Our dealers, mostly jewellers and music-box shops, keep asking for a singing bird cage: a table piece with two birds behind bars that sing and move when it's wound by hand. No battery, and no recording. It's a premium product for people who already own good clocks, so looks and song come before cost. Plan on 200 a year. We have the usual benches for a firm like ours: turning, milling, wheel cutting, soldering, polishing and engraving. Suppliers nearby do casting, plating, heat treatment, springs, sheet work, woodwork, leather, moulding and printing.

The birds should answer each other, and each should turn, look about, open its beak and flick its tail with its own notes, without ever touching the bars. I want trills of at least five notes a second, notes that slide and a range of half an octave or more, with at least 12 seconds before the tune repeats. One winding should give 100 seconds of song without a break, or five minutes with rests between songs. The owner picks off, rests or continuous, and the control mustn't stick halfway. Winding mustn't take more than 1 N m.

It has to fit a shelf space 190 mm wide and 340 mm high, with everything that sticks out or folds up, and weigh under 2 kg. People will pick it up by the top, so it must carry itself that way. It'll stand in heated rooms, dry in winter and damp in summer. Dealers send repairs to ordinary clockmakers, who must be able to get at the works without unsoldering anything.

**Design reasoning**

**What the brief comes down to**

The works must store energy for 100 s of song, make a gliding note, and move two birds from the same programme. The loads are small except in three places: the winding, the click that holds it, and the cage when someone lifts 2 kg by the top.

**1. Works in the base, barrel upright**

The movement lies between two plates 30.5 mm apart, under the birds' floor. A barrel on edge would need about 58 mm between the plates. That raises the height from 304 to about 332 mm and puts the winding key through the ornamented drum. Upright, the key sits under the base, 2 mm clear of the table, and the birds' rods drop straight into the works.

**2. One whistle with a moving piston**

Fixed pipes a semitone apart would need seven pipes and seven valves for half an octave, and still couldn't slide. One stopped pipe of 6 mm bore can, if its piston moves 16 mm and shortens it from 24 to 8 mm. Counting the small mouth as about 11 mm of extra air, cot(kL) = 11k gives about 2.5 to 5.2 kHz, to be tested by ear.

**3. The song is cut on cams under the barrel**

One barrel turn is one song. An air cam opens the note valve 83 times and a pitch cam places the piston. Cams on the birds' arbor, which turns three times as fast, would repeat after about 7 s. On the 28.4 mm radius of the air cam, the shortest note is still 0.74 mm long (1.5°), which a small cutter can mill.

**4. Spring and train**

- The mainspring is 14 x 0.4 x 2000 mm in a 47 mm barrel. It should give 0.7 N m fully wound. Its stiffness, EI/L, is 47 N mm a turn, so about 0.4 N m is left after seven turns.
- Those seven turns hold 0.55 N m x 44 rad = 24 J. The air needs 25 ml/s x 1 kPa x 20 s = 0.5 J a song, and the weakest turn gives 2.5 J.
- The ratios are 8 x 8 x 24 = 1,536, so the fan runs at 4,600 rpm for a 20 s song.
- The wheel must drive the worm. One start would lock at a friction of about 0.15, which poor oil can reach. Three starts give a lead angle of 27.5°, where the teeth alone lock only at tan 27.5° x cos 20° = 0.49. The rest is margin for the pivots.
- The worm is hardened, ground and polished in one piece with its arbor, and its domed end runs on a ruby.
- The click takes 0.7 N m / 7.3 mm = 96 N, so click and ratchet are steel; bending of the click and its M2 screw is still to be worked out.

**5. Steady air from a rocking board**

A single pump would have to move 8 ml at each turn of the crank. I use two, either side of one divider. A 3 mm crank throw on a 33 mm lever rocks it 5.2° each way, which sweeps 0.182 rad x 26 x 43²/2 = 4.4 ml, or about 4 ml after the leather gives. At 6.4 strokes a second that is 25 ml/s, smoothed by a sprung reservoir. The boards are plywood, which moves little between dry and damp rooms; hinges, flaps and covers are leather. Air ways are drilled in one aluminium block, so there are no hoses, and there is no wiring.

**6. Rests without wasting the spring**

A 40 s rest at full speed would take two thirds of the barrel's turn and squeeze the shortest note to a quarter of a millimetre. Instead the train creeps. In the silent part of the cam the reservoir fills until a wire on its lid catches the fan, and the train moves only as air bleeds past a needle. About 17° of barrel pumps six strokes, 24 ml, which the needle should pass in 40 s. While the birds sing, a pause lever opens a spill valve at 7° of lid travel, before the wire reaches the fan at 9.5°.

**7. One control for three settings**

The lever under the base moves in 4° steps. Off puts a spring wire in the fan's way, and continuous holds a second spill valve ready to open. The detent's notches meet in crests, so the lever has no flat to rest on between them. The spring's nose has one, though, 0.3 mm wide, which could balance on a crest; it must be rounded.

**8. Two birds from one small arbor**

The cam arbor turns three times a song, once for each pair of phrases. One cam turns the birds alternately through 40°. A fixed pin beside each neck turns the head a further 56°. One spring pulls both followers onto the cam, with at least 0.38 N x 6.5 mm = 2.5 mN m on a bird, against an estimated 1 mN m. The note valve's rocker also lets a rod drop in each post, which opens the beak and flicks the tail. A half disc holds up the rod of the silent bird.

**9. A cage that can be lifted**

Thirty brass bars stand in drilled bands and meet in a crown. At 2 kg, with only the 25 plain bars counted as simple cantilevers, each sees 0.785 N x 48 mm / 0.33 mm³ = 114 MPa. The 2.2 mm lifting ring sees 9.8 N x 12 mm / 1.05 mm³ = 112 MPa. Half-hard C260, which yields at about 350 MPa, takes both; soft wire, at about 100, doesn't. The temper must still be specified, and kept through soldering. The nut under the crown carries everything, so its thread is glued.

**Making, at 200 a year**

- Skirt and shoulder: spun brass. Drum: rolled strip, engraved with a ball cutter, which needs no embossing rolls. Rosette: investment cast, which needs no press tool. All gilt.
- Plates, levers and bird works: laser cut, with bearings drilled or reamed afterwards.
- Wheels: hobbed brass. Arbors: turned steel, two of them with hobbed pinions.
- Song cams: laser-cut blanks with milled rims.
- Bird bodies: printed resin, painted and dressed in dyed feathers. 400 birds a year don't justify moulds.
- Bought: mainspring, ruby, pivot bushing, twisted wire, gallery strip, feathers, eyes, screws, nuts, washers, dowel pins and circlips.

**Assembly and service**

1. Close the barrel on its spring and screw on the song cams.
2. Build the governor and the bellows as units.
3. Fill the lower plate, with the timing dots opposite each other, then add the top plate, click, crank, bird cams and rocker.
4. Fit control and movement to the bottom plate.
5. Build and feather the birds on their floor, lower it on three pillars, then set the rods and the bleed needle.
6. Lower the finished cage and drum over the birds; screw on feet and key.

For service, four feet come off and the cage and drum lift away in one piece. Bellows and governor are each held by two screws.

**Check against the brief**

| Target | Verdict |
|---|---|
| 190 mm wide, 340 mm high | Met: 170 over the knob at its widest setting, 304 with the ring up |
| Under 2 kg | Estimated 1.6 kg; to be weighed |
| Lifted by the top | Half-hard bars and ring hold by calculation, at 114 of about 350 MPa; solder joints to be tested |
| Winding up to 1 N m | 0.7 N m expected; to be measured |
| 100 s of song | About 130 s estimated, with 1 to 2 s of silence after each song; to be tested, and the buyer asked if that's a break |
| Five minutes with rests | 7 x (14 + 40) s = 6.3 min at the shortest; depends on the needle, to be tested |
| 12 s before repeating | Estimated 14 s fresh, 23 s at the end; to be tested |
| Five notes a second | 6.5 at the slow end by that estimate; to be tested |
| Range of half an octave, notes that slide | About an octave calculated; to be tested |
| Birds answer and move with their own notes | Drawn so: phrases alternate, and only the singer's rod is free; timing to be tested |
| Birds clear of the bars | Close: the front bird's outer tail feathers come to about 60 mm from the axis, the bars start at 61; these feathers must be shortened, then tested |
| Control can't stick halfway | Open until the detent spring's nose is rounded; then to be tested |
| Dry and damp rooms | To be tested on the leather |
| Repair without unsoldering | Met for the works: screws, nuts and clips free them. The links inside the birds are soldered; their repair must be worked out |
| Cost | Not costed |

The weak spots are mine. Nothing evens out the spring, so a fresh winding sings about 1.6 times as fast as a tired one; a fusee would cure that at the price of a second large body and a chain, a choice still to be put to the buyer. The bleed needle is touchy: a quarter turn shuts it, so it needs a slimmer taper. The leather will age and need renewing.

design.py (build123d, millimetres) builds the pieces and their assembly, and ends with product, the parts list, where each made piece names the folder of its shop programs. Part 1 of 4:

FILE: design.py
"""Singing bird cage automaton: two birds, going barrel, bellows and piston whistle."""

from functools import cache
from math import acos, asin, atan, atan2, cos, degrees, dist, hypot, pi, radians, sin, sqrt, tan

from build123d import *
from build123d.topology import SkipClean


def polar(radius, angle, about=(0, 0)):
    return (about[0] + radius * cos(radians(angle)), about[1] + radius * sin(radians(angle)))


def bearing(start, end):
    """Direction from one point to another, in degrees."""
    return degrees(atan2(end[1] - start[1], end[0] - start[0]))


def corner(a, b, opposite):
    """Angle of a triangle between its sides a and b."""
    return degrees(acos((a * a + b * b - opposite * opposite) / (2 * a * b)))


def seen_from(origin, point):
    return (point[0] - origin[0], point[1] - origin[1])


def swung(point, about, angle):
    return polar(dist(about, point), bearing(about, point) + angle, about)


# ---- Fits and threads
PLAY = 0.04  # running fit, off the shaft
CUT_PLAY = 0.2  # slip fit, on a laser-cut hole
GRIP = 0.03  # press fit, on the shaft
PIN_GRIP = 0.02  # press fit of small pins; a bought dowel's hole is reamed under size by it
FINE_GRIP = 0.01  # the same for the steady pin and the pivot's bushing
SEAM = 0.05  # gap for solder or glue
SHAKE = 0.2  # end play of arbors
EDGE = 0.2  # lead-in chamfer
PITCH = {1.6: 0.35, 2: 0.4, 2.5: 0.45, 3: 0.5, 4: 0.7, 8: 1}  # ISO metric; M8 is the fine thread
CLEAR = {2: 2.2, 2.5: 2.7, 3: 3.2, 4: 4.2, 8: 8.2}
PAN_HEAD = {2: (4, 1.6), 3: (5.6, 2.4)}  # ISO 7045
NUT = {2: (4, 1.6), 3: (5.5, 2.4), 8: (13, 4)}  # ISO 4032; the thin M8 is ISO 8675, which has the sizes of ISO 4035
WASHER = {2: (5, 0.3), 3: (7, 0.5)}  # ISO 7089
SUNK_HEAD = 6.72  # ISO 10642 M3
CLIP_GROOVE, CLIP_D, CLIP_T, CLIP_COLLAR = 1.5, 4, 0.4, 0.8  # DIN 6799 1.5, and the shaft that is left beyond it

# ---- Base
SPUN_T = 0.6
DRUM_R, DRUM_T, DRUM_Z, DRUM_H = 73.2, 0.8, 21, 39
BAND_R, BAND_W = 60, 4.5
BASE_TOP = 66
SKIRT_LINE = [(DRUM_R + SEAM, 22), (75.6, 22), (75.9, 18.4), (79.9, 16.6), (79.9, 7.5)]
SKIRT_BENDS = [2, 1.8, 3.5]
SHOULDER_LINE = [(BAND_R, BASE_TOP - SPUN_T), (68.5, BASE_TOP - SPUN_T), (DRUM_R + SEAM, 62.5), (DRUM_R + SEAM, 58.5)]
SHOULDER_BENDS = [6, 3.5]
BOTTOM_R, BOTTOM_Z, BOTTOM_T = 79.5, 9, 2
BOTTOM_TOP = BOTTOM_Z + BOTTOM_T
FEET = [polar(BAND_R + BAND_W / 2, 43.5 + 90 * k) for k in range(4)]
FOOT_D, FOOT_NECK, FOOT_STUD = 13, 7, 7
TIE_D, TIE_STUD, TIE_RELIEF, TAP_DEPTH = 5, 4.5, 0.7, 7  # case and floor pillars
TOMMY_D, TOMMY_Z = 2, 14  # cross hole by which a pillar is tightened
TIE_L = BASE_TOP - SPUN_T - BOTTOM_TOP
SOUND_HOLES = [polar(6, 60 * k, (24, -58)) for k in range(6)]

BALL_CUTTER, STROKE_DEPTH, GARLAND_REPEATS, GARLAND_START = 1.5, 0.25, 16, -46
GARLAND_ROWS = [(0, 6.5, -1), (2, 15.2, 1), (0, 23.8, -1), (2, 32.5, 1)]  # along, up, and which way up
# Each stroke is an arc (along, up, radius, start, sweep): two scrolls, each with its tendril
STROKES = [(3, 0, 2.3, 45, 255), (9.6, -1.6, 3.6, 35, 100), (16.4, 0.6, 1.7, 110, 240), (23.4, 2, 3.6, 220, 100)]
TRIM_T, TRIM_RELIEF, TRIM_H, REED_H, TRIM_REPEATS = 1, 0.5, 7.5, 3, 80
TRIM_R = BAND_R + BAND_W + SEAM + TRIM_T
LAUREL_L, LAUREL_W, LAUREL_ANGLE, LAUREL_Z = 4.4, 1.3, 24, 1.15
BEADS, BEAD_R = 3, 0.75  # to a repeat

# ---- Cage
BARS, TWISTED_EVERY, FIRST_BAR = 30, 6, -85.5
BAR_ANGLES = [FIRST_BAR + 360 / BARS * k for k in range(BARS)]
TWISTED, PLAIN = BAR_ANGLES[::TWISTED_EVERY], [a for k, a in enumerate(BAR_ANGLES) if k % TWISTED_EVERY]
BAR_R, BAR_D, BAR_SEAT = 62, 1.5, 3.5
STRAND_D, STRAND_OFFSET, STRAND_LAY, ROPE_HOLE = 1, 0.51, 6.4, 2.1
BAR_HOLES = [(PLAIN, BAR_D + SEAM), (TWISTED, ROPE_HOLE)]
LOWER_BAND_H, UPPER_BAND_Z, UPPER_BAND_H, BAND_EDGE = 11, 179, 8.5, 0.6
BAR_Z = BASE_TOP + LOWER_BAND_H - BAR_SEAT
DOME_R, DOME_Z = 44, 244.5
CROWN_R, CROWN_T, CROWN_SEAT = 14, 4, 3
ROSETTE_Z = DOME_Z + CROWN_T / 2
ROSETTE_R, ROSETTE_H, ROSETTE_DOME, ROSETTE_T, PETALS = 20, 9, 13.5, 1.4, 15
FINIAL_Z, BALL_D, BALL_Z, FINIAL_NECK, FINIAL_COLLAR = ROSETTE_Z + ROSETTE_H, 17, 16.8, 7.5, 11
FINIAL_RING, FINIAL_RING_Z = 9.6, 8.4
FINIAL_STUD, PENDANT_D, PENDANT_H, PENDANT_TAP = ROSETTE_H + CROWN_T + 4.2, 7, 9.5, 5.3
RING_R, RING_WIRE, RING_BEND, RING_GAP, RING_HOLE = 17, 2.2, 3.5, 10, 2.4
RING_AXIS, RING_DROOP, RING_OPENING = -37, 49.1, 20

# ---- Floor, posts and perch
FLOOR_R, FLOOR_Z, FLOOR_T, VELVET_T = 58.7, 72, 4, 1
FLOOR_TOP = FLOOR_Z + FLOOR_T
FLOOR_PILLARS = [(46, 28.5), (-43.5, 32.4), (-15, -51)]
POSTS = [(0, 0), (0, -35)]
BIRD_Z, HEADING = [127.5, 86.5], [254, 210]
POST_D, POST_BORE, POST_Z, POST_IN = 5, 3.2, FLOOR_Z - NUT[8][1], 7
FLANGE_D, FLANGE_RIM, FLANGE_H, VELVET_HOLE = 11, 1.7, 4, 11.2
PERCH_Z, PERCH_D, PERCH_BALLS, PERCH_BALL, PERCH_NECK, PERCH_ANGLE = 115, 7, 59, 7, 5, -26.5
PERCH_ROD, PERCH_COLLARS, PERCH_BEAD, PERCH_COVE = 37, 48, 2.5, 0.8

# ---- Foliage: each stem's corners, and its leaves as (length of stem, place on it, roll about it, splay from it)
STEM_D, STEM_BEND, STEM_Z, LEAF_T, LEAF_L = 1, 2, FLOOR_Z + 0.5, 0.5, 15
LEAF_EDGE = [(-1.2, 0.8), (-0.6, 2.3), (0.4, 2.9), (1.6, 3), (3, 5), (4, 4.6), (5.4, 6.4), (6.4, 5.5), (8.2, 6.5), (8.3, 4.9), (9.7, 4.6),
             (8.9, 3), (11.2, 4.1), (11.4, 3), (13.3, 2.9), (13, 1.6), (14.3, 1.2)]
SPRAYS = {
    "Left": ([(-7, -3, STEM_Z), (-7, -3, 120), (-24, -3, 109), (-37, -6, 105), (-35, -15, 87), (-46, -17, 85)],
             [(0, 0.68, -5, 90), (1, 0.45, 10, 70), (1, 0.65, 180, 95), (2, 0.55, -10, 115), (3, 0.2, 25, -25), (4, 0.45, 20, 115),
              (4, 0.62, 165, 5)]),
    "Perch": ([(-5, 12, STEM_Z), (-5, 12, 113), (-14, 18, 114), (-29, 22, 114)],
              [(1, 0.5, 55, -60), (2, 0.55, 170, -75), (2, 0.8, -10, -100)]),
    "Right": ([(1, 9, STEM_Z), (1, 9, 108), (22, 4, 109), (31, 2, 107), (43, 0, 96)],
              [(1, 0.2, 25, 75), (1, 0.5, -25, -75), (1, 0.82, 20, 75), (3, 0.65, -10, -25)]),
    "Front": ([(-1, -50, STEM_Z), (-1, -50, 88), (-9, -53, 93)], [(1, 0.35, 90, 155), (1, 0.75, -40, 95)]),
}

# ---- Movement frame
PLATE_T, SPACER_H, SPACER_D = 2, 2.5, 6
PLATE_Z = BOTTOM_TOP + SPACER_H
DECK = PLATE_Z + PLATE_T
PILLAR_L, PILLAR_D, PILLAR_SPIGOT, PILLAR_STUD, PILLAR_SEAT = 30.5, 6, 4.5, 5.5, 3.05
TOP_Z = DECK + PILLAR_L
TOP = TOP_Z + PLATE_T
PILLARS = [(-44, -32), (11, -47), (10, 13), (-21, 57)]
PILLAR_PLATE = [(-50, -36), (12, -53), (28, -41), (52, -38), (52, -21), (11.5, -12), (15, 12), (21, 24), (14, 34), (14, 55), (-25, 63),
                (-44, 4)]
PILLAR_WINDOWS = [((-20, -24), 16), ((-17, 15), 14)]
TOP_PLATE = [(-50, -36), (10, -53), (27, -49), (27, -39), (18, -39), (18, 3), (27, 3), (27, 13.5), (17, 13.5), (7, 37), (-24, 65), (-46, 8)]
TOP_WINDOWS = [((-30, -20), 13), ((-10, 42), 8)]
PIVOT_D, PIN_D, PIN_HEAD, STUD_D, BUSH_HEAD = 2, 1.5, 3, 4, 0.8
PIN_HOLE = PIN_D - PIN_GRIP

# ---- Train: 8 x 8 x 24 = 1536 from barrel to fan; at 4600 rpm of the fan a song takes 20 s
GREAT_MODULE, SECOND_MODULE, WORM_MODULE = 0.6, 0.4, 0.4
WHEEL_TEETH, PINION_TEETH, CAM_TEETH, WORM_TEETH, WORM_STARTS = 96, 12, 32, 72, 3
SHIFT, BACKLASH, PRESSURE = 0.3, 0.05, 20
WORM_D, WORM_L, WORM_Z, WORM_BACKLASH = 2.6, 16, 31, 0.1
WORM_TIP, WORM_ROOT = WORM_D / 2 + WORM_MODULE, WORM_D / 2 - 1.25 * WORM_MODULE
LEAD_ANGLE = degrees(asin(WORM_STARTS * WORM_MODULE / WORM_D))
WORM_LEAD = pi * WORM_D * tan(radians(LEAD_ANGLE))
WORM_FLANK = degrees(atan(tan(radians(PRESSURE)) / cos(radians(LEAD_ANGLE))))
WORM_WHEEL_R = WORM_TEETH * WORM_MODULE / cos(radians(LEAD_ANGLE)) / 2
CAM_AT = tuple((a + b) / 2 for a, b in zip(*POSTS))
BARREL_AT = polar(GREAT_MODULE * (WHEEL_TEETH + CAM_TEETH) / 2, 150, CAM_AT)
SECOND_AT = polar(GREAT_MODULE * (WHEEL_TEETH + PINION_TEETH) / 2, 68, BARREL_AT)
CRANK_AT = polar(SECOND_MODULE * (WHEEL_TEETH + PINION_TEETH) / 2, 0, SECOND_AT)
WORM_AT = polar(WORM_WHEEL_R + WORM_D / 2, 90, CRANK_AT)
WHEEL_T, WHEEL_SEAT, ARBOR_D, SPOKES, SPOKE_W = 1.5, 3, 4, 5, 2.5
WORM_TWIST = degrees(WHEEL_T * tan(radians(LEAD_ANGLE)) / WORM_WHEEL_R)
SECOND_WHEEL_Z, SECOND_PINION_Z, CRANK_PINION_Z, CRANK_PINION_H = 42.5, 37.5, 41.5, 3.5
CAM_WHEEL_Z, CAM_WHEEL_T, CAM_COLLAR, CAM_COLLAR_H, CAM_SEAT, CAM_PIVOT = 38.5, 3, 11, 2, 6, 5.5
CAM_SPIGOT, CAM_FLAT, CAM_STUD = 4, 1.5, 4.5
# Timing: a steady pin clocks the cam wheel to its arbor's flat, and a dot on the wheel is meshed opposite a dot on the barrel
STEADY_D, STEADY_AT = 1, polar(4.2, bearing(CAM_AT, BARREL_AT))
DOT_D, DOT_DEPTH, WHEEL_DOT, BARREL_DOT = 1, 0.4, polar(7.5, bearing(CAM_AT, BARREL_AT)), polar(26.4, bearing(BARREL_AT, CAM_AT))

# ---- Barrel: each turn is one song; over the first seven the torque falls from 0.7 to 0.4 N m
BARREL_D, BARREL_BORE, BOSS_D, BOSS_Z, PAD_D, PAD_Z = 50, 47, 12, 16, 25, 23
CAVITY_Z, CAVITY_H, BARREL_FLOOR, TEETH_H, LID_T, LID_D, LID_BOSS = 26, 14.5, 1.5, 3.5, 1, 48.5, 2.5
LID_Z = CAVITY_Z + CAVITY_H
CORE_D, JOURNAL_D, BARREL_PIVOT, SQUARE = 12, 7, 6, 4
SPRING_T, SPRING_H, SPRING_COILS = 0.4, 14, 22
HOOK_Z, HOOK_D, HOOK_OUT, HOOK_L, HOOK_HEAD, HOOK_HEAD_T = CAVITY_Z + CAVITY_H / 2, 2, 0.75, 3, 3, 0.3
KEY_Z, KEY_H, KEY_SPAN, KEY_HUB, KEY_WING, KEY_RELIEF = 2, 6.5, 32, 9, 3.5, 1.5
RATCHET_R, RATCHET_ROOT, RATCHET_TEETH, RATCHET_T, RATCHET_Z, RATCHET_TAP = 8, 6.6, 18, 2, TOP + 0.1, 4.5
CLICK_AT = (BARREL_AT[0] + 10.5, BARREL_AT[1] + 8.5)
CLICK_HOLLOW, CLICK_HOLLOW_R = (-7.85, -0.55), 2
CLICK_LINE = [(-10.4, -1.85), CLICK_HOLLOW, (0, -1.5), (0, 2.5), (-10.5, 2)]
LEAF_SPRING_T, LEAF_SPRING_W, LEAF_SPRING_L, LEAF_SPRING_NOSE, PRELOAD = 0.8, 0.9, 27.5, 3, 0.5
LEAF_SPRING_ROOT, LEAF_SPRING_GAP, LEAF_SPRING_FOOT, LEAF_SPRING_TOE, LEAF_SPRING_EYE = 1.2, 2.5, 3, 5, 5
LEAF_SPRING_SCREWS = [(LEAF_SPRING_TOE, LEAF_SPRING_NOSE + LEAF_SPRING_W + LEAF_SPRING_GAP + LEAF_SPRING_EYE / 2),
                      (LEAF_SPRING_L + LEAF_SPRING_EYE / 2, LEAF_SPRING_NOSE + LEAF_SPRING_W / 2)]
CLICK_SPRING_AT = (CLICK_AT[0] - 5, CLICK_AT[1] + 2.25 - PRELOAD)
CLICK_SPRING_SCREWS = [(CLICK_SPRING_AT[0] + x, CLICK_SPRING_AT[1] + y) for x, y in LEAF_SPRING_SCREWS]

# ---- Song: six phrases of 60 degrees, the birds in turn; the last ends in the pause
CAM_T, CAM_GAP = 1.5, 2
AIR_CAM_Z = PAD_Z - CAM_T
PITCH_CAM_Z = AIR_CAM_Z - CAM_GAP - CAM_T
CAM_SCREWS = [polar(9.3, a) for a in (0, 110, 230)]  # uneven, so that the cams go on in phase
AIR_R, NOTE_LIFT, NOTE_REST, NOTE_LAND, CAM_FILLET = 28.4, 0.7, 0.9, 0.1, 0.5
NOTE_RISE, NOTE_FALL = 3.5, 1.15  # degrees for each mm of lift: flanks of 30 and 60 degrees. Short notes lift less, so the beak flutters
TRILL, TWITTER, CHIRP = 1.5, 2.4, 4.6  # lengths in degrees: 7.5, 5.5 and 3.3 notes a second
GLIDE = 0.16  # of the piston's travel, by which each chirp is drawn up
# Each figure of a phrase: how many notes, their length, and the pitch to which it leads (0 the lowest, 1 the highest)
PHRASES = [[(4, CHIRP, 0.45), (10, TRILL, 1), (1, 10, 0.7)],
           [(8, TRILL, 0.3), (3, CHIRP, 0.25), (4, TWITTER, 0.6), (1, 7, 0.2)],
           [(1, 13, 0.65), (12, TRILL, 0.9), (1, 4, 0.7), (1, 8.4, 0.3)],
           [(5, CHIRP, 0.6), (6, TRILL, 1), (2, TWITTER, 0.7), (1, 7.5, 0.25)],
           [(6, TWITTER, 0.8), (1, 10, 0.45), (2, CHIRP, 0.5), (6, TRILL, 0.8)],
           [(2, CHIRP, 0.6), (5, TRILL, 0.85), (1, 8, 0.5)]]
PHRASE_GAP, PITCH_HOME = 2.4, 344
PITCH_R, PITCH_SWING = 23.4, 20
LEVER_R, LEVER_HUB, LEVER_W, LEVER_TAIL = 33.4, 3.5, 4, 10
LEVER_AT = polar(LEVER_R, 17, BARREL_AT)
NOTE_ARM, NOTE_NOSE, PITCH_ARM, PITCH_NOSE, PAUSE_NOSE = 13, 0.35, 15.5, 0.4, 0.8
NOTE_READ = bearing(BARREL_AT, LEVER_AT) - corner(LEVER_R, AIR_R + NOTE_NOSE, NOTE_ARM)
PITCH_READ = bearing(BARREL_AT, LEVER_AT) - corner(LEVER_R, PITCH_R + PITCH_NOSE, PITCH_ARM)
NOTE_SWING = corner(LEVER_R, NOTE_ARM, AIR_R + NOTE_NOSE + NOTE_LIFT) - corner(LEVER_R, NOTE_ARM, AIR_R + NOTE_NOSE)
PITCH_OPEN = corner(LEVER_R, PITCH_ARM, PITCH_R + PITCH_NOSE) + PITCH_SWING
PITCH_LIFT = dist((LEVER_R, 0), polar(PITCH_ARM, PITCH_OPEN)) - PITCH_R - PITCH_NOSE
SICKLE = [(6, -13), (4.5, -23), (-6, -30)]
ANCHOR_AT, ANCHOR_L = (LEVER_AT[0] + 17, LEVER_AT[1] + LEVER_TAIL), 16

# ---- Pause. While the birds sing, the pause lever opens a spill valve before the reservoir is full. In the silence it
# drops into its cam's notch: the lid rises until its wire catches the fan, and the train creeps on as fast as the bleed needle lets
# the air out: 24 ml, set to 40 s. For continuous song a finger of the control opens a second spill valve instead.
PAUSE_CAM_Z, PAUSE_SEAT, PAUSE_R, PAUSE_DEPTH, PAUSE_NOTCH = PAD_Z + CAM_GAP, 49, 28.6, 1.8, (335, 338, 352, 358)
PAUSE_READ = bearing(BARREL_AT, LEVER_AT) - corner(LEVER_R, PAUSE_R + PAUSE_NOSE, NOTE_ARM)
PAUSE_SWING = corner(LEVER_R, NOTE_ARM, PAUSE_R + PAUSE_NOSE) - corner(LEVER_R, NOTE_ARM, PAUSE_R + PAUSE_NOSE - PAUSE_DEPTH)
STRIKER_L = 4.5
LEVER_LEVELS = {"pitch lever": PITCH_CAM_Z, "note lever": AIR_CAM_Z, "pause lever": PAUSE_CAM_Z}

# ---- Governor. The worm's lead is 27.5 degrees; it runs in clock oil on fine pivots, with its domed end on a jewel, and
# starts at any friction under 0.35. Worm, bush and fan draw out of the bracket together. Places count from the worm's middle
BRACKET_W, BRACKET_GAP, BRACKET_FOOT, NEAR_LEG, FAR_LEG, BRACKET_OVER = 6, WORM_L + 1.6, 5, 4, 8.5, 5
BRACKET_SCREWS, END_SCREW, END_SCREW_IN, END_TAP, STONE_D, STONE_T = (-3.5, 3.5), 8, 5, 5.8, 2, 0.6
FAR_PIVOT, NEAR_PIVOT, FAN_SEAT, FAN_GRIP, BEARING_L, BUSH_RELIEF, WORM_SHAKE = 1, 1.5, 1.2, 0.015, 1.5, 2.2, 0.3
BUSHING_D, BUSHING_SEAT = 3, 2
FAN_D, FAN_L, FAN_T, FAN_HUB, FAN_HUB_L, FAN_SLIT, FAN_KERF = 28, 16, 0.2, 4, 8, 4, 0.4
FAR_FACE, NEAR_FACE = -BRACKET_GAP / 2 - FAR_LEG, BRACKET_GAP / 2 + NEAR_LEG
WORM_END, FAN_SHOULDER = FAR_FACE + END_SCREW_IN + STONE_T, NEAR_FACE + BUSH_HEAD + 0.5
FAN_X = WORM_AT[0] + FAN_SHOULDER

# ---- Bellows: 4 ml a stroke, about 25 ml/s at 0.8 to 1.1 kPa. Sizes count from the block's back left lower corner
BLOCK_AT = (28, -22, DECK + SPACER_H)
BLOCK_W, BLOCK_DEEP, BLOCK_H = 31, 16, 26
BOARD_L, BOARD_T, DIVIDER_T, BOARD_SEAT, HINGE_GAP, LEATHER_T, HINGE_T, LAP = 44, 3, 4, 3, 2, 0.25, 1, 1.5
CHEEK_X, DIVIDER_X = (8, BLOCK_W - BOARD_T), 17.5
REBATES = [(x, BOARD_T) for x in CHEEK_X] + [(x, HINGE_T) for x in (BOARD_T, DIVIDER_X - HINGE_T)]
# The pleats hold 5.3 and 9.4 of spare leather for strokes of 4.1 and 8.3; a loose cross fold lies over each hinge
PUMP_FOLD, RESERVOIR_FOLD, CREASE_W, ROOT_FOLD, FOLD_SLOPE, HINGE_LAP, CARD_T, CARD_MARGIN = 5.3, 7.6, 0.8, 2.5, 0.4, 4, 0.3, 0.5
PUMP_PORTS, PORT_D, INLET_Z, INLET_Y, OUTLET_Z, RESERVOIR_PORT = (14, 25), 2.5, 20.5, -4.2, 8, (6, 21.8)
INLET_D, INLET_DEPTH, PIERCING = 2.3, 7, 1.9
CHEST = [(10.5, 3), (28, 3), (28, 24), (2.5, 24), (2.5, 19.6), (10.5, 19.6)]
CHEST_DEEP, CHEST_CORNER, WINDOW_T = 8.5, 2.1, 1.5
AIR_Y, AIR_X, VALVE_Z, WHISTLE_Z = -11.5, 8, 14.5, 6
SEAT_D, SEAT_X, VALVE_D, VALVE_T, VALVE_PAD_T, VALVE_BOSS, PLUG_D = 3.5, 6, 6, 1, 0.5, 2.5, 7
VALVE_GAP = 0.3  # set by bending the rocker's toe
BLOCK_SCREWS, BLOCK_TAP = [(AIR_X, AIR_Y), (19.5, -5)], 4.5
ROCKER_SPRING_AT, ROCKER_SPRING_SEAT, ROCKER_SPRING_HOLE = (-5.5, 16), 5, 3.4
BLEED_AT, BLEED_D, BLEED_Z, BLEED_TAP, BLEED_DRILL = (sum(PUMP_PORTS) / 2, INLET_Y), 1.2, 16.5, 4.6, 6.7
NEEDLE_Z, NEEDLE_TIP, NEEDLE_D, NEEDLE_TAPER, NEEDLE_THREAD, NEEDLE_HEAD = 17.6, 0.9, 1.4, 3, (5, 11.5), (3.5, 2.5)
FLAP_W, FLAP_L = 4.6, 9
DRIVE_PIN_AT, LID_PIN_Y, PIN_SEAT, SPRING_PIN_L = (DIVIDER_X + DIVIDER_T / 2, 34), 40, 6, 12
SPRING_PINS = [(x + BOARD_T / 2, LID_PIN_Y) for x in (0, CHEEK_X[1])]
PUMP_CHAMBERS, RESERVOIR_CHAMBER = [(CHEEK_X[0] + BOARD_T, DIVIDER_X), (DIVIDER_X + DIVIDER_T, CHEEK_X[1])], (BOARD_T, CHEEK_X[0])
PUMP_COVER = ((CHEEK_X[0] + BOARD_T / 2, BLOCK_W), PUMP_CHAMBERS, PUMP_FOLD, (CHEEK_X[0] + BOARD_T, CHEEK_X[1]))
RESERVOIR_COVER = ((0, CHEEK_X[0] + BOARD_T / 2), [RESERVOIR_CHAMBER], RESERVOIR_FOLD, (-2 * BOARD_T, CHEEK_X[0]))
THROW, CRANK_BEARING, CRANK_FLAT, CRANK_D, CRANK_T, CRANK_Z, LINK_T = 3, 2.5, 1, 11, 3, TOP + 0.5, 1
LINK_Z = CRANK_Z + CRANK_T + 0.1
CLIP_Z = LINK_Z + LINK_T + SHAKE
DRIVE_AT = (BLOCK_AT[0] + DRIVE_PIN_AT[0], BLOCK_AT[1] + DRIVE_PIN_AT[1])
CRANK_ANGLE = bearing(CRANK_AT, DRIVE_AT) + 90
CRANK_PIN_AT = polar(THROW, CRANK_ANGLE, CRANK_AT)
LINK_L = dist(CRANK_PIN_AT, DRIVE_AT)
LID_HINGE, LID_SWING, LID_STOP_AT, LID_STOP = (BOARD_T + HINGE_T / 2, HINGE_GAP / 2), 11, (32, 11), 4
SPILL_Y, SPILL_Z, SPILL_D, SPILL_PIN, SPILL_OUT, SPILL_ANGLE = (29, 20), PAUSE_CAM_Z + CAM_T / 2 - BLOCK_AT[2], 3, 2.5, 3, 7
SPILL_TIPS = [swung((BLOCK_AT[0] - SPILL_OUT, BLOCK_AT[1] + y), (BLOCK_AT[0] + LID_HINGE[0], BLOCK_AT[1] + LID_HINGE[1]), SPILL_ANGLE)
              for y in SPILL_Y]
PAUSE_WIRE, PAUSE_BEND, PAUSE_Z, PAUSE_SCREWS = 1, 1.7, 18, (29.5, 35.5)
PAUSE_LINE = [(-PAUSE_WIRE / 2, 47), (13.5, 55), (13.5, 63)]  # set by bending, to meet the fan at 9.5 degrees

# ---- Whistle: a stopped pipe of 24 to 8 mm, about 2.5 to 5.2 kHz
WHISTLE_D, WHISTLE_TUBE, WHISTLE_L, WHISTLE_SEAT = 7, 5.8, 61, 5
WHISTLE_BORE, WHISTLE_REAMED = 6, 44
PLENUM, MOUTH_X, WINDWAY, MOUTH_L, PIPE_L = 4, 10, 0.45, 1.7, 24
LIP_L, LIP_W, LIP_T, LIP_ANGLE, LIP_LAND = 5.5, 5, 0.8, 20, 0.05
WINDWAY_Z = WHISTLE_TUBE / 2 - WINDWAY
LIP_Z = WINDWAY_Z + WINDWAY / 3  # the lip's edge stands a third of the way up the jet
PISTON_L, PISTON_PIN, PISTON_PIN_L, PISTON_TRAVEL = 26, 23, 10, 16
WHISTLE_AT = (BLOCK_AT[0] + WHISTLE_SEAT, BLOCK_AT[1] + AIR_Y, BLOCK_AT[2] + WHISTLE_Z)
PISTON_PIN_AT = (WHISTLE_AT[0] - MOUTH_X - PIPE_L - PISTON_PIN, WHISTLE_AT[1])
TIP_ANGLE, TIP_L, TIP_R = 90 - PITCH_SWING / 2, 7, 1.5
PISTON_CLIP_D, CLIP_PRELOAD, PISTON_CLIP_OUT = 0.4, 0.2, 4

# ---- Control: off as drawn, then with pauses, then continuous
CONTROL_AT, CONTROL_T, CONTROL_W, CONTROL_HUB, CONTROL_STEP = (22, -25), 1.5, 6, 5, 4
CONTROL_Z = BOTTOM_Z - 0.1 - CONTROL_T
KNOB_AT, KNOB_Z, KNOB_D, KNOB_HOLE, KNOB_SEAT, TANG_W = (78, -31), 4.5, 6.5, 2.5, 0.7, 1.9
CONTROL_ANGLE, KNOB_ARM = bearing(CONTROL_AT, KNOB_AT), dist(CONTROL_AT, KNOB_AT)
JOGGLE_X, JOGGLE_ANGLE, JOGGLE_DROP = 38, 25, CONTROL_Z + CONTROL_T / 2 - KNOB_Z
FINGER_D, FINGER_L = 2.5, 20
FINGER_AT = swung((SPILL_TIPS[0][0] - FINGER_D / 2, SPILL_TIPS[0][1]), CONTROL_AT, 2 * CONTROL_STEP)
STOP_WIRE, STOP_BEND, STOP_PAD, STOP_PAD_R, STOP_Z, STOP_TIP, STOP_SLOT = 0.8, 1.6, (17, 22), 4, 20, 4.5, 2
STOP_AT = (FAN_X + FAN_L + 2, WORM_AT[1] + (FAN_T + STOP_WIRE) / 2 + 0.4)
DETENT_R, DETENT_DEPTH, DETENT_ANGLE = 30, 0.9, 180  # the notches meet in crests
DETENT_AT = polar(DETENT_R - DETENT_DEPTH - PRELOAD, DETENT_ANGLE, CONTROL_AT)
DETENT_SCREWS = [(DETENT_AT[0] - y, DETENT_AT[1] + x) for x, y in LEAF_SPRING_SCREWS]

# ---- Bird cams and rocker
SELECTOR_Z, SELECTOR_T, SELECTOR_R, SELECTOR_ARC, SELECTOR_HUB = TOP + 1, 1.5, 19, 175, 6
RAMP_H, RAMP_ANGLE = 1.3, 30
RAMP_L = RAMP_H / tan(radians(RAMP_ANGLE))
MOTION_CAM_Z = SELECTOR_Z + SELECTOR_T + 1.5
CAM_SHOULDER = MOTION_CAM_Z + CAM_T - 0.6
BODY_ARM, BODY_ARM_ANGLE, BODY_SWING, BODY_HUB, BODY_CRANK_T, FEELER_L = 8, -20, 40, 4, 3, 16
FEELER_COLLAR = 6  # from its foot
BODY_CRANK_Z = POST_Z - SHAKE - BODY_CRANK_T
GLANCES = [(0, 0), (4, 0), (72, 1), (104, 0.55), (116, 0.55), (176, 0), (360, 0)]
ROCKER_AT, ROCKER_T, ROCKER_BAR, ROCKER_FINGER = (22, 54.5), 0.8, (14, 20), 3.5
ROCKER_ENDS = (POSTS[1][1] - ROCKER_FINGER - 0.5, POSTS[0][1] + ROCKER_FINGER + 0.5)
ROCKER_LEG, ROCKER_KNEE, ROCKER_TOE, ROCKER_TOE_Z = (-36, -22), 30, -27, 20.5
ROCKER_TOP = ROCKER_AT[1] + PIVOT_D / 2 + ROCKER_T
ROCKER_FACE = ROCKER_AT[0] + PIVOT_D / 2
COCK_T, COCK_W, COCK_L, COCK_H, COCK_SCREW = 1, 7, 8.5, 9.5, 5.5
COCK_SCREWS = [(ROCKER_AT[0], y + side * (SHAKE + COCK_SCREW)) for y, side in zip(ROCKER_ENDS, (-1, 1))]
VALVE_STEM_X = ROCKER_FACE + ROCKER_T + VALVE_GAP
VALVE_STEM_L = BLOCK_AT[0] + CHEST[0][0] + VALVE_PAD_T + VALVE_T + 2 - VALVE_STEM_X
TAPPET_D, TAPPET_Z, TAPPET_SEAT, COLLAR_D, COLLAR_H = 1.8, SELECTOR_Z + SELECTOR_T + 0.1, 6, 5, 3
TAPPET_SCREW, TAPPET_SIDES = 1.6, (90, -90)
ROD_D, ROD_Z, ROD_DROP = 0.8, ROCKER_TOP + COLLAR_H - TAPPET_SEAT + 1.2, 1.2
TUBE_D, TUBE_BORE, TUBE_IN = 3, 1, 9

# ---- Bird: x toward the tail, z up from the belly. A painted core, dressed in feathers
SHELL_T = 0.9
BODY_ROWS = [((-0.9, 20), (-12.1, 20), 11.2), ((0.3, 17.9), (-13, 15.5), 13.6), ((2, 16.3), (-12.7, 9), 16.6),
             ((4, 15.2), (-8.2, 2.7), 17.6), ((6.5, 14.2), (0, 0), 17), ((10, 13.2), (8, 0.9), 14.6), ((13.5, 12.6), (13.5, 3.4), 11.4),
             ((16, 12.3), (16.3, 5.2), 9)]
WING_ROWS = [(-6, 6.6, 11, 2, 1.4), (-2, 6.9, 10.2, 8, 4.4), (4, 6.8, 8.8, 9.6, 4.8), (11, 5.9, 7, 8, 4), (18, 5.7, 5, 5.4, 2),
             (24, 5.4, 3.6, 2.6, 1.2)]
HEAD_ROWS = [(20.3, 0, 11.2, 11.2), (23, -0.1, 11.1, 10.8), (27, -0.3, 12, 11.2), (30, -0.2, 10.6, 9.6), (32, 0, 7, 6.2), (32.9, 0, 2.2, 2)]
TAIL_ROWS = [(17, 9, 6.5, 4.6), (19.5, 9.6, 8.4, 6.4), (23, 10.4, 9, 4.6), (26, 11, 11, 2.6), (28, 11.4, 12.8, 1.6)]
TAIL_BEND, TAIL_DROOP = 20, 24
NECK_X, NECK_D, NECK_TOP, WIRE_AHEAD = -6.5, 1.5, 24.3, 2.2
JAW_PIN, JAW_Z, JAW_T, JAW_W, JAW_L, JAW_SWING = (1.5, 27), 25.9, 1.2, 3.2, 11.5, 21
EYE_D, EYE_AT = 2, (-2.6, 4, 28.8)
FRAME_T, FRAME_Y, FRAME_TOP, FRAME_NEAR, FRAME_PAD = 0.6, 2.7, 17, -2.6, (-3, 11)
FRAME_SIDE = [(-8.3, POST_IN), (3, POST_IN), (3, 11.8), (-4.5, 14), (-4.5, FRAME_TOP), (-10.2, FRAME_TOP), (-10.2, 14),
              (-8.3, 10)]
FRAME_TAIL = [(3, 8.8), (7, 8.8), (10, POST_IN), (13.5, POST_IN), (13.5, 9.9), (3, 11.8)]
MOUTH = [(-8, 29), (-8, 22.8), (0, 24.8), (3.1, 25.4), (3.1, 29)]
WING_NOTCHES = [(12, 8.4), (16.5, 6.4)]
LEVER_T, NECK_Z, NECK_HUB, NECK_BACK, NECK_ARM, STEER_Z, STEER_R = 0.8, 5.9, 1.3, 1.5, 3.7, 4.6, 4.1
NECK_TAPER, NECK_FOOT = 0.5, 4.2
HORN_R, HORN_ROOT, HORN_TIP, OVERSWING = 6.2, 1.5, 0.5, 5  # the body's stops, so many degrees past each end of its swing
HORN_ANGLE = BODY_SWING / 2 + OVERSWING + corner(HORN_R, -NECK_X, HORN_TIP + NECK_D / 2)
NECK_CLIP_D, NECK_CLIP_PRELOAD = 0.3, 0.1  # preload at mid swing, where the steering pin is nearest the neck
CROSSHEAD_Z, TAIL_PIN, TAIL_PIN_D, TAIL_ARM, TAIL_TANG, TAIL_SWING = 10.5, (12, 8.5), 1, 5.5, 10, 14
TAIL_SLEEVE = (2, 1.2)
HEAD_SWING = 2 * degrees(atan2(STEER_R * sin(radians(BODY_SWING / 2)), -NECK_X - STEER_R * cos(radians(BODY_SWING / 2))))

# ---- Plumage: dyed feathers, glued on by the quill from the tail forward. Their tips lie loose over seams, pins, neck and rump
FEATHER_T, FEATHER_SINK = 0.2, 0.03
FEATHER_EDGE = [(0, 0.19), (0.2, 0.38), (0.45, 0.5), (0.8, 0.48), (0.68, 0.36), (0.93, 0.31), (0.76, 0.17), (0.98, 0.13), (0.85, 0.04)]
QUILL_EDGE = [(0, 0.16), (0.3, 0.34), (0.68, 0.48), (0.64, 0.36), (0.8, 0.5), (0.92, 0.38), (0.98, 0.18)]
# Each shape: its edge in shares of its length and width, these two, and the radii to which it lies curved along and across
DOWNY, HACKLE = (FEATHER_EDGE, 5.5, 4.4, 7, 6), (FEATHER_EDGE, 6, 4, -24, 6.5)
CONTOUR, QUILL = (FEATHER_EDGE, 8, 5.6, 15, 8), (QUILL_EDGE, 12, 3.4, 90, 12)
FEATHERS = {"head": DOWNY, "neck": HACKLE, "back": HACKLE, "body": CONTOUR, "wing": QUILL, "tail": QUILL}
# Each tract, for the right side: its feather, its core, and by degrees round that each quill's per cent along it and tilt from it
TRACTS = [("tail", "tail", {34: [(76, 6)], 64: [(72, 13)], 90: [(68, 6)]}),
          ("body", "tail", {15: [(16, 15)], 90: [(10, 1)], 270: [(20, 17)]}),
          ("wing", "wing", {235: [(40, 7)], 275: [(38, 8), (62, 9)], 315: [(42, 5)]}),
          ("body", "wing", {255: [(18, 8)], 290: [(13, 9)]}),
          ("back", "shell", {0: [(12, 20), (32, 11), (52, 13), (70, 16), (83, 21)], 28: [(22, 19), (42, 20), (62, 10), (78, 17)],
                             50: [(8, 10)], 75: [(4, 20)]}),
          ("body", "shell", {108: [(12, 10), (25, 12), (38, 17)], 144: [(6, 18), (18, 3), (31, 6), (45, 18), (59, 10)],
                             180: [(12, 5), (24, 1), (37, 10), (68, 10), (81, 9)]}),
          ("neck", "head", {0: [(70, 14)], 38: [(71, 16)], 76: [(71, 18)], 112: [(71, 15)], 146: [(75, 13)], 180: [(86, 17)]}),
          ("head", "head", {0: [(6, 4), (32, 14)], 22: [(50, 27)], 40: [(26, 14)], 66: [(48, 31)], 70: [(8, 7)], 90: [(26, 14)],
                            100: [(55, 32)], 135: [(10, 6)]})]

# ---- Coil springs: wire, outside, coils, free and fitted length, ends
COILS = {
    "Lever spring": (0.3, 3, 22, 11, ANCHOR_AT[0] - LEVER_AT[0] - PIN_D / 2 - LEVER_W / 2, "hooks"),
    "Body spring": (0.25, 3, 50, 16, 2 * dist(polar(BODY_ARM, BODY_ARM_ANGLE), CAM_AT) - PIN_D, "hooks"),
    "Reservoir spring": (0.3, 3.5, 50, 20.5, BLOCK_W - BOARD_T - PIN_D, "hooks"),
    "Valve spring": (0.25, 3.2, 26, 19, CHEST[1][0] - CHEST[0][0] - VALVE_PAD_T - VALVE_T, "closed"),
    "Rocker spring": (0.25, 3, 20, 15, BLOCK_AT[0] + ROCKER_SPRING_SEAT - ROCKER_FACE - ROCKER_T, "closed"),
    "Rod spring": (0.15, 1.9, 20, 8.2, BODY_CRANK_Z - ROCKER_TOP - COLLAR_H, "closed"),
}

UP = (Align.CENTER, Align.CENTER, Align.MIN)
DOWN = (Align.CENTER, Align.CENTER, Align.MAX)


# ---- Sketches that several pieces share

def stepped(*steps, start=0, edge=EDGE):
    """Half section of a turned piece from (diameter, top) steps, chamfered at both ends."""
    points, z = [], start
    for d, top in steps:
        points += [(d / 2, z), (d / 2, top)]
        z = top
    (low, _), (high, _) = points[0], points[-1]
    with BuildSketch(Plane.XZ) as section:
        Polygon((0, start), (low - edge, start), (low, start + edge), *points[1:-1], (high, z - edge), (high - edge, z), (0, z), align=None)
    return section.sketch


def tapped(size, depth):
    """Half section of a blind tapped hole that runs up from z = 0."""
    core, floor = (size - PITCH[size]) / 2, depth + 2 * PITCH[size]
    with BuildSketch(Plane.XZ) as section:
        Polygon((0, 0), (size / 2, 0), (size / 2, depth), (core, depth), (core, floor), (0, floor + 0.6 * core), align=None)
    return section.sketch


def arm(*knots):
    """Outline of a lever through (point, radius) knots."""
    with BuildSketch() as outline:
        for (a, ra), (b, rb) in zip(knots, knots[1:]):
            way, flare = bearing(a, b), degrees(acos((ra - rb) / dist(a, b)))
            with BuildLine():
                ends = [polar(ra, way + flare, a), polar(ra, way - flare, a), polar(rb, way - flare, b), polar(rb, way + flare, b)]
                ThreePointArc(ends[0], polar(ra, way + 180, a), ends[1])
                Line(ends[1], ends[2])
                ThreePointArc(ends[2], polar(rb, way, b), ends[3])
                Line(ends[3], ends[0])
            make_face()
    return outline.sketch


def rounded(points, radius):
    with BuildSketch() as outline:
        with BuildLine():
            FilletPolyline(*points, radius=radius, close=True)
        make_face()
    return outline.sketch


def toothed(module, teeth, shift=0, helix=0, backlash=BACKLASH):
    """Involute gear outline with a tooth on +x."""
    slant = cos(radians(helix))
    angle = atan(tan(radians(PRESSURE)) / slant)
    pitch_r = module * teeth / slant / 2
    base, tip, root = pitch_r * cos(angle), pitch_r + module * (1 + shift), pitch_r - module * (1.25 - shift)
    thick = (module * (pi / 2 + 2 * shift * tan(radians(PRESSURE))) - backlash) / slant
    low = max(base, root)
    flank = [(r, degrees(thick / 2 / pitch_r + tan(angle) - angle - tan(acos(base / r)) + acos(base / r)))
             for r in (low, (low + tip) / 2, tip)]
    foot, land = flank[0][1], flank[2][1]
    with BuildLine() as tooth:
        for side in (-1, 1):
            ThreePointArc(*[polar(r, side * a) for r, a in flank])
            if root < base:
                Line(polar(root, side * foot), polar(base, side * foot))
        Line(polar(tip, -land), polar(tip, land))
        Line(polar(root, foot), polar(root, 360 / teeth - foot))
    with BuildSketch() as outline:
        make_face([edge.rotate(Axis.Z, 360 * k / teeth) for k in range(teeth) for edge in tooth.edges()])
    return outline.sketch


def crossings(hub, rim, count=SPOKES, spoke=SPOKE_W):
    """The windows between a wheel's spokes."""
    with BuildSketch() as windows:
        Circle(rim)
        Circle(hub, mode=Mode.SUBTRACT)
        with PolarLocations(rim / 2, count):
            Rectangle(rim + 1, spoke, mode=Mode.SUBTRACT)
        fillet(windows.vertices().filter_by(lambda v: abs(v.Y) > 1e-6), 1)
    return windows.sketch


def eased(table, at):
    """A cam's lift at an angle: harmonic motion between the rows of its table."""
    (a, low), (b, high) = next(pair for pair in zip(table, table[1:]) if pair[0][0] <= at % 360 <= pair[1][0])
    return low + (high - low) * (1 - cos(pi * (at % 360 - a) / (b - a))) / 2


def spun_wall(line, bends):
    """Section of a spun ring; the line is its inside."""
    with BuildSketch(Plane.XZ) as section:
        with BuildLine():
            FilletPolyline(*line, radius=bends)
            offset(amount=SPUN_T, side=Side.LEFT)
        make_face()
    return section.sketch


def on_drum(along, up):
    """The plane in which the ball cutter's centre moves, at a place on the drum."""
    turn = degrees(along / DRUM_R)
    return Plane((*polar(DRUM_R - STROKE_DEPTH + BALL_CUTTER / 2, turn), up), x_dir=(*polar(1, turn + 90), 0), z_dir=(*polar(1, turn), 0))


def garland():
    """One repeat of all rows, as (plane, radius, start, sweep)."""
    return [(on_drum(shift + u, up + side * v), r, start if side > 0 else -start - sweep_angle, sweep_angle)
            for shift, up, side in GARLAND_ROWS for u, v, r, start, sweep_angle in STROKES]


@cache
def stroke(radius, sweep_angle):
    """What the ball cutter sweeps on an arc from +x."""
    ball = BALL_CUTTER / 2
    with BuildPart() as cut:
        with BuildSketch(Plane.XZ):
            with Locations(Pos(radius, 0) * Rot(0, 0, 90)):
                Circle(ball)
        revolve(axis=Axis.Z, revolution_arc=sweep_angle)
        for end, turn in ((0, 180), (sweep_angle, sweep_angle)):
            with Locations(Pos(polar(radius, end)) * Rot(0, 0, turn)):
                Sphere(ball, arc_size3=180, align=(Align.CENTER, Align.MIN, Align.CENTER))
    return cut.part


# ---- Base

def make_skirt():
    with BuildPart() as skirt:
        revolve(spun_wall(SKIRT_LINE, SKIRT_BENDS), Axis.Z)
    return skirt.part


def make_shoulder():
    with BuildPart() as shoulder:
        revolve(spun_wall(SHOULDER_LINE, SHOULDER_BENDS), Axis.Z)
        with Locations(*FEET):
            Cylinder(CLEAR[2.5] / 2, BASE_TOP, align=UP, mode=Mode.SUBTRACT)
    return shoulder.part


def make_drum():
    cuts = [plane * Rot(0, 0, start) * stroke(r, sweep_angle) for plane, r, start, sweep_angle in garland()]
    with BuildPart() as drum:
        Cylinder(DRUM_R, DRUM_H, align=UP)
        Hole(DRUM_R - DRUM_T)
        with PolarLocations(0, GARLAND_REPEATS, GARLAND_START):
            add(cuts, mode=Mode.SUBTRACT)
    return drum.part


def make_bottom_plate():
    with BuildPart() as plate:
        with BuildSketch():
            Circle(BOTTOM_R)
            with Locations(*FEET, *PILLARS, *FLOOR_PILLARS):
                Circle(CLEAR[3] / 2, mode=Mode.SUBTRACT)
            with Locations(*SOUND_HOLES):
                Circle(2, mode=Mode.SUBTRACT)
            with Locations(BARREL_AT):
                Circle(BARREL_PIVOT / 2 + 1, mode=Mode.SUBTRACT)
            with Locations(CONTROL_AT, *DETENT_SCREWS):
                Circle(1, mode=Mode.SUBTRACT)
            # The finger's slot ends the lever's travel; the stop wire's runs on, to let its tip through
            for point, width, back in ((FINGER_AT, FINGER_D + 0.2, 0), (STOP_AT, STOP_SLOT, CONTROL_STEP)):
                with BuildLine(mode=Mode.PRIVATE):
                    way = CenterArc(CONTROL_AT, dist(CONTROL_AT, point), bearing(CONTROL_AT, point) + back, -2 * CONTROL_STEP - back)
                SlotArc(way, width, mode=Mode.SUBTRACT)
        extrude(amount=BOTTOM_T)
    return plate.part


def make_foot():
    with BuildPart() as foot:
        with BuildSketch(Plane.XZ):
            with BuildLine():
                FilletPolyline((0, 0), (FOOT_D / 2, 0), (FOOT_D / 2, 6.5), (FOOT_NECK / 2, 6.5), radius=2.5)
                Polyline((FOOT_NECK / 2, 6.5), (FOOT_NECK / 2, BOTTOM_Z), (0, BOTTOM_Z), (0, 0))
            make_face()
        revolve(axis=Axis.Z)
        revolve(stepped((3, BOTTOM_Z + FOOT_STUD), start=BOTTOM_Z - 1, edge=0.4), Axis.Z)
    return foot.part


def make_case_pillar():
    with BuildPart() as pillar:
        revolve(stepped((TIE_D, TIE_L), (2.5, TIE_L + TIE_STUD), edge=0.3), Axis.Z)
        revolve(tapped(3, TAP_DEPTH), Axis.Z, mode=Mode.SUBTRACT)
        with Locations(Plane.YZ * Pos(0, TOMMY_Z)):
            Hole(TOMMY_D / 2)
    return pillar.part


# ---- Cage

def band(height, seat):
    """A hoop of flat bar, drilled from above for the bars."""
    with BuildPart() as hoop:
        with BuildSketch(Plane.XZ):
            with Locations((BAND_R + BAND_W / 2, height / 2)):
                RectangleRounded(BAND_W, height, BAND_EDGE)
        revolve(axis=Axis.Z)
        for angles, d in BAR_HOLES:
            with Locations(*[(*polar(BAR_R, a), height) for a in angles]):
                Hole(d / 2, seat)
    return hoop.part


def make_upper_band():
    return band(UPPER_BAND_H, UPPER_BAND_H)


def make_lower_band():
    with BuildPart() as lower:
        add(band(LOWER_BAND_H, BAR_SEAT + SHAKE))
        with Locations(*FEET):
            add(Solid.revolve(tapped(2.5, TIE_STUD + 0.3).face(), 360, Axis.Z), mode=Mode.SUBTRACT)
            Cylinder(CLEAR[2.5] / 2, TIE_RELIEF, align=UP, mode=Mode.SUBTRACT)
    return lower.part


def trim(reeds):
    """Gallery strip: raised laurel between two rows of beads; the lower one stands on a row of reeds."""
    ground, middle, step = TRIM_R - TRIM_RELIEF, reeds + TRIM_H / 2, 360 / TRIM_REPEATS
    with BuildPart() as repeat:
        Cylinder(ground, reeds + TRIM_H, step, rotation=(0, 0, -step / 2), align=None)
        with BuildSketch(Plane.YZ.offset(ground - TRIM_RELIEF / 2)):
            for side in (-1, 1):
                with BuildLine():
                    ends = [polar(end * LAUREL_L / 2, side * LAUREL_ANGLE, (0, middle + side * LAUREL_Z)) for end in (-1, 1)]
                    for bulge in (-LAUREL_W / 2, LAUREL_W / 2):
                        SagittaArc(*ends, bulge)
                make_face()
        extrude(amount=1.5 * TRIM_RELIEF, dir=X)
        with PolarLocations(TRIM_R - BEAD_R, BEADS, step * (1 / BEADS - 1) / 2, step):
            with Locations(*[(0, 0, middle + side * (TRIM_H / 2 - BEAD_R - SEAM)) for side in (-1, 1)]):
                Sphere(BEAD_R, rotation=(0, 90, 0))
            if reeds:
                Cylinder(BEAD_R, reeds - EDGE, rotation=(0, 0, 180), align=UP)
        Hole(TRIM_R - TRIM_T)
    with BuildPart() as strip, SkipClean():
        with PolarLocations(0, TRIM_REPEATS):
            add(repeat.part)
    return strip.part


def make_upper_trim():
    return trim(0)


def make_lower_trim():
    return trim(REED_H)

def bar_line():
    with BuildLine(Plane.XZ) as line:
        FilletPolyline((0, 0), (0, DOME_Z - BAR_Z), (CROWN_R - CROWN_SEAT - BAR_R, DOME_Z - BAR_Z), radius=DOME_R)
    return line.wire()


def wire_form(path, d):
    with BuildPart() as form:
        with BuildSketch(Plane(path @ 0, z_dir=path % 0)):
            Circle(d / 2)
        sweep(path=path)
    return form.part


def make_bar():
    return wire_form(bar_line(), BAR_D)


def strand_line(phase):
    """One of the two wires that are laid round a bar's centre line."""
    line = bar_line()
    count = round(8 * line.length / STRAND_LAY)
    points = []
    for k in range(count + 1):
        across, side = polar(STRAND_OFFSET, phase + 360 * line.length * k / count / STRAND_LAY)
        points.append(line @ (k / count) + Vector(0, 1, 0).cross(line % (k / count)) * across + Vector(0, side, 0))
    coil_line, lengths = Edge.make_spline(points), count // 16
    return Wire([coil_line.trim(k / lengths, (k + 1) / lengths) for k in range(lengths)])


def make_first_strand():
    return wire_form(strand_line(0), STRAND_D)


def make_second_strand():
    return wire_form(strand_line(180), STRAND_D)


def make_crown():
    with BuildPart() as crown:
        revolve(stepped((2 * CROWN_R, CROWN_T / 2), start=-CROWN_T / 2), Axis.Z)
        Hole(CLEAR[4] / 2)
        for angles, d in BAR_HOLES:
            with Locations(*[Plane(polar(CROWN_R, a), z_dir=(*polar(1, a), 0)) for a in angles]):
                Hole(d / 2, CROWN_SEAT + 0.3)
    return crown.part


def make_rosette():
    with BuildPart() as rosette:
        with BuildSketch():
            Circle(ROSETTE_R - 3)
            with PolarLocations(ROSETTE_R - 4, PETALS, 180 / PETALS):
                Ellipse(4, 3)
        extrude(amount=ROSETTE_T)
        with BuildSketch(Plane.XZ):
            with BuildLine():
                ThreePointArc((ROSETTE_DOME, ROSETTE_T), (10, 6), (FINIAL_COLLAR / 2, ROSETTE_H - 0.7))
                Polyline((FINIAL_COLLAR / 2, ROSETTE_H - 0.7), (FINIAL_COLLAR / 2, ROSETTE_H), (0, ROSETTE_H), (0, ROSETTE_T),
                         (ROSETTE_DOME, ROSETTE_T))
            make_face()
        revolve(axis=Axis.Z)
        with PolarLocations(10.4, PETALS):
            with Locations((0, 0, 4.5)):
                Sphere(2)
        for radius, size, start in ((ROSETTE_R - 3, 1.3, 180 / PETALS), (ROSETTE_DOME + 0.9, 1.2, 0)):
            with PolarLocations(radius, PETALS, start):
                with Locations((0, 0, ROSETTE_T)):
                    Sphere(size)
        Cone(ROSETTE_DOME - 3, 4, ROSETTE_H - 3, align=UP, mode=Mode.SUBTRACT)
        Hole(CLEAR[4] / 2)
    return rosette.part


def make_finial():
    ball, neck, collar = BALL_D / 2, FINIAL_NECK / 2, FINIAL_COLLAR / 2
    throat, lip = polar(ball, -degrees(acos(FINIAL_RING / BALL_D)), (0, BALL_Z)), (FINIAL_RING / 2, FINIAL_RING_Z)
    with BuildPart() as finial:
        with BuildSketch(Plane.XZ):
            with BuildLine():
                Polyline((0, BALL_Z + ball), (0, 0), (collar, 0), (collar, 2), (neck + 0.8, 3.4), (neck + 0.8, 5))
                ThreePointArc((neck + 0.8, 5), (neck, 6.6), lip)
                Line(lip, throat)
                ThreePointArc(throat, (ball, BALL_Z), (0, BALL_Z + ball))
            make_face()
        revolve(axis=Axis.Z)
        revolve(stepped((4, 1), start=-FINIAL_STUD, edge=0.5), Axis.Z)
        with Locations((0, 0, BALL_Z)):
            Cylinder(RING_HOLE / 2, 2 * BALL_D, rotation=(0, 90, 0), mode=Mode.SUBTRACT)
    return finial.part


def make_pendant():
    """The acorn nut under the crown; the cage is carried by it, so its thread is locked with glue."""
    with BuildPart() as pendant:
        Cylinder(PENDANT_D / 2, PENDANT_H, align=UP)
        fillet(pendant.edges().sort_by(Axis.Z)[-1], PENDANT_D / 2 - 0.5)
        revolve(tapped(4, PENDANT_TAP), Axis.Z, mode=Mode.SUBTRACT)
    return pendant.part


def ring_line(opening=0):
    """The bow: two straight pivots, and a circle between them. Before it is fitted, each end is bent open by an angle."""
    knee = (BALL_D / 2, RING_BEND)
    centre = (0, RING_BEND + sqrt((RING_R - RING_BEND) ** 2 - knee[0] ** 2))
    half = 90 - bearing(centre, knee)
    with BuildLine() as side:
        top = CenterArc(centre, RING_R, 90, -half / 2)
        bow = JernArc(top @ 1, top % 1, RING_R * half / (half - 2 * opening), opening - half / 2)
        turn = JernArc(bow @ 1, bow % 1, RING_BEND, half - 180)
        PolarLine(turn @ 1, knee[0] - RING_GAP / 2, direction=turn % 1)
        mirror(about=Plane.YZ)
    return side.wire()


def make_ring():
    return wire_form(ring_line(), RING_WIRE)


# ---- Floor, posts and foliage

def floor_holes(post_hole):
    return [(at, post_hole) for at in POSTS] + [(corners[0][:2], STEM_D + 2 * SEAM) for corners, _ in SPRAYS.values()]


def make_floor():
    with BuildPart() as floor:
        Cylinder(FLOOR_R, FLOOR_T, align=UP)
        for at, d in floor_holes(CLEAR[8]):
            with Locations(at):
                Hole(d / 2)
        with Locations(*[(*at, FLOOR_T) for at in FLOOR_PILLARS]):
            CounterSinkHole(CLEAR[3] / 2, SUNK_HEAD / 2, counter_sink_angle=90)
    return floor.part


def make_velvet():
    with BuildPart() as velvet:
        Cylinder(FLOOR_R + VELVET_T, FLOOR_T + VELVET_T, align=UP)
        fillet(velvet.edges().sort_by(Axis.Z)[-1], VELVET_T)
        Cylinder(FLOOR_R, FLOOR_T, align=UP, mode=Mode.SUBTRACT)
        for at, d in floor_holes(VELVET_HOLE):
            with Locations(at):
                Hole(d / 2)
    return velvet.part


def make_floor_pillar():
    with BuildPart() as pillar:
        revolve(stepped((TIE_D, (FLOOR_Z - BOTTOM_TOP) / 2), start=(BOTTOM_TOP - FLOOR_Z) / 2), Axis.Z)
        for end in (Pos(0, 0, (BOTTOM_TOP - FLOOR_Z) / 2), Pos(0, 0, (FLOOR_Z - BOTTOM_TOP) / 2) * Rot(180, 0, 0)):
            revolve(end * tapped(3, TAP_DEPTH), Axis.Z, mode=Mode.SUBTRACT)
        with Locations(Plane.YZ):
            Hole(TOMMY_D / 2)
    return pillar.part


def make_post_flange():
    with BuildPart() as flange:
        with BuildSketch(Plane.XZ):
            with BuildLine():
                Polyline((POST_D / 2 + 0.7, FLANGE_H), (0, FLANGE_H), (0, 0), (FLANGE_D / 2, 0), (FLANGE_D / 2, FLANGE_RIM))
                RadiusArc((FLANGE_D / 2, FLANGE_RIM), (POST_D / 2 + 0.7, FLANGE_H), 4)
            make_face()
        revolve(axis=Axis.Z)
        revolve(stepped((8, 0.6), start=POST_Z - FLOOR_TOP, edge=0.5), Axis.Z)
        Hole((POST_D + SEAM) / 2)
    return flange.part


def cut_length(d, length, bore=0):
    """A length of rod or tube."""
    with BuildPart() as stock:
        Cylinder(d / 2, length, align=UP)
        if bore:
            Hole(bore / 2)
    return stock.part


def make_tall_post():
    return cut_length(POST_D, BIRD_Z[0] + POST_IN - POST_Z, POST_BORE)


def make_short_post():
    return cut_length(POST_D, BIRD_Z[1] + POST_IN - POST_Z, POST_BORE)


def make_perch():
    """A rod with a beaded collar and a ball at each end."""
    neck = PERCH_NECK / 2
    with BuildPart() as perch:
        with BuildSketch(Plane.XZ):
            with Locations((0, PERCH_BALLS / 2)):
                Circle(PERCH_BALL / 2)
            with Locations((PERCH_D / 2 - PERCH_BEAD, PERCH_COLLARS / 2)):
                Circle(PERCH_BEAD)
            split(bisect_by=Plane.YZ)
            Polygon((0, 0), (PERCH_D / 2, 0), (PERCH_D / 2, PERCH_ROD / 2), (neck, PERCH_ROD / 2 + PERCH_BEAD), (neck, PERCH_BALLS / 2),
                    (0, PERCH_BALLS / 2), align=None)
            fillet(vertices().filter_by_position(Axis.X, neck - SEAM, neck + SEAM), PERCH_COVE)
        revolve(axis=Axis.Z)
        mirror(about=Plane.XY)
        Cylinder((POST_D + SEAM) / 2, 2 * PERCH_D, rotation=(0, 90, 0), mode=Mode.SUBTRACT)
    return perch.part


def bent_line(corners, radius):
    with BuildLine() as line:
        FilletPolyline(*corners, radius=radius)
    return line.wire()


def stem_line(spray):
    corners = [Vector(c) for c in SPRAYS[spray][0]]
    return bent_line([c - corners[0] for c in corners], STEM_BEND)


def make_left_stem():
    return wire_form(stem_line("Left"), STEM_D)


def make_perch_stem():
    return wire_form(stem_line("Perch"), STEM_D)


def make_right_stem():
    return wire_form(stem_line("Right"), STEM_D)


def make_front_stem():
    return wire_form(stem_line("Front"), STEM_D)


def make_leaf():
    with BuildPart() as leaf:
        with BuildSketch():
            Polygon(*[(x, -y) for x, y in LEAF_EDGE], (LEAF_L, 0), *LEAF_EDGE[::-1], align=None)
        extrude(amount=LEAF_T)
    return leaf.part


def leaf_places():
    """Each leaf lies with its stalk on a length of its stem; without roll it faces up and to the front."""
    for corners, leaves in SPRAYS.values():
        for k, along, roll, splay in leaves:
            start, run = Vector(corners[k]), Vector(corners[k + 1]) - Vector(corners[k])
            stem = Plane(start + run * along, x_dir=run, z_dir=run.cross(Vector(0, -1, 1).cross(run)))
            yield stem.location * Rot(roll, 0, 0) * Pos(0, 0, STEM_D / 2) * Rot(0, 0, splay)


# ---- Movement frame

def cut_holes(outline, *groups):
    """An outline less groups of (diameter, places)."""
    with BuildSketch() as pierced:
        add(outline)
        for d, places in groups:
            with Locations(*places):
                Circle(d / 2, mode=Mode.SUBTRACT)
    return pierced.sketch


def in_block(point):
    return (BLOCK_AT[0] + point[0], BLOCK_AT[1] + point[1])


def make_pillar_plate():
    with BuildPart() as plate:
        extrude(cut_holes(rounded(PILLAR_PLATE, 3),
                          (PILLAR_SPIGOT, PILLARS), (BARREL_PIVOT, [BARREL_AT]), (PIVOT_D, [SECOND_AT, CRANK_AT, CAM_AT, LEVER_AT]),
                          (PIN_HOLE, [ANCHOR_AT]), (CLEAR[2], [(WORM_AT[0] + x, WORM_AT[1]) for x in BRACKET_SCREWS]),
                          (CLEAR[3], map(in_block, BLOCK_SCREWS)), *[(d, [at]) for at, d in PILLAR_WINDOWS]), PLATE_T)
    return plate.part


def make_top_plate():
    with BuildPart() as plate:
        extrude(cut_holes(rounded(TOP_PLATE, 3),
                          (PILLAR_SEAT, PILLARS), (BARREL_PIVOT, [BARREL_AT]), (CAM_PIVOT, [CAM_AT]), (CRANK_BEARING, [CRANK_AT]),
                          (PIVOT_D, [SECOND_AT, CLICK_AT, *CLICK_SPRING_SCREWS, *COCK_SCREWS]),
                          *[(d, [at]) for at, d in TOP_WINDOWS]), PLATE_T)
    return plate.part
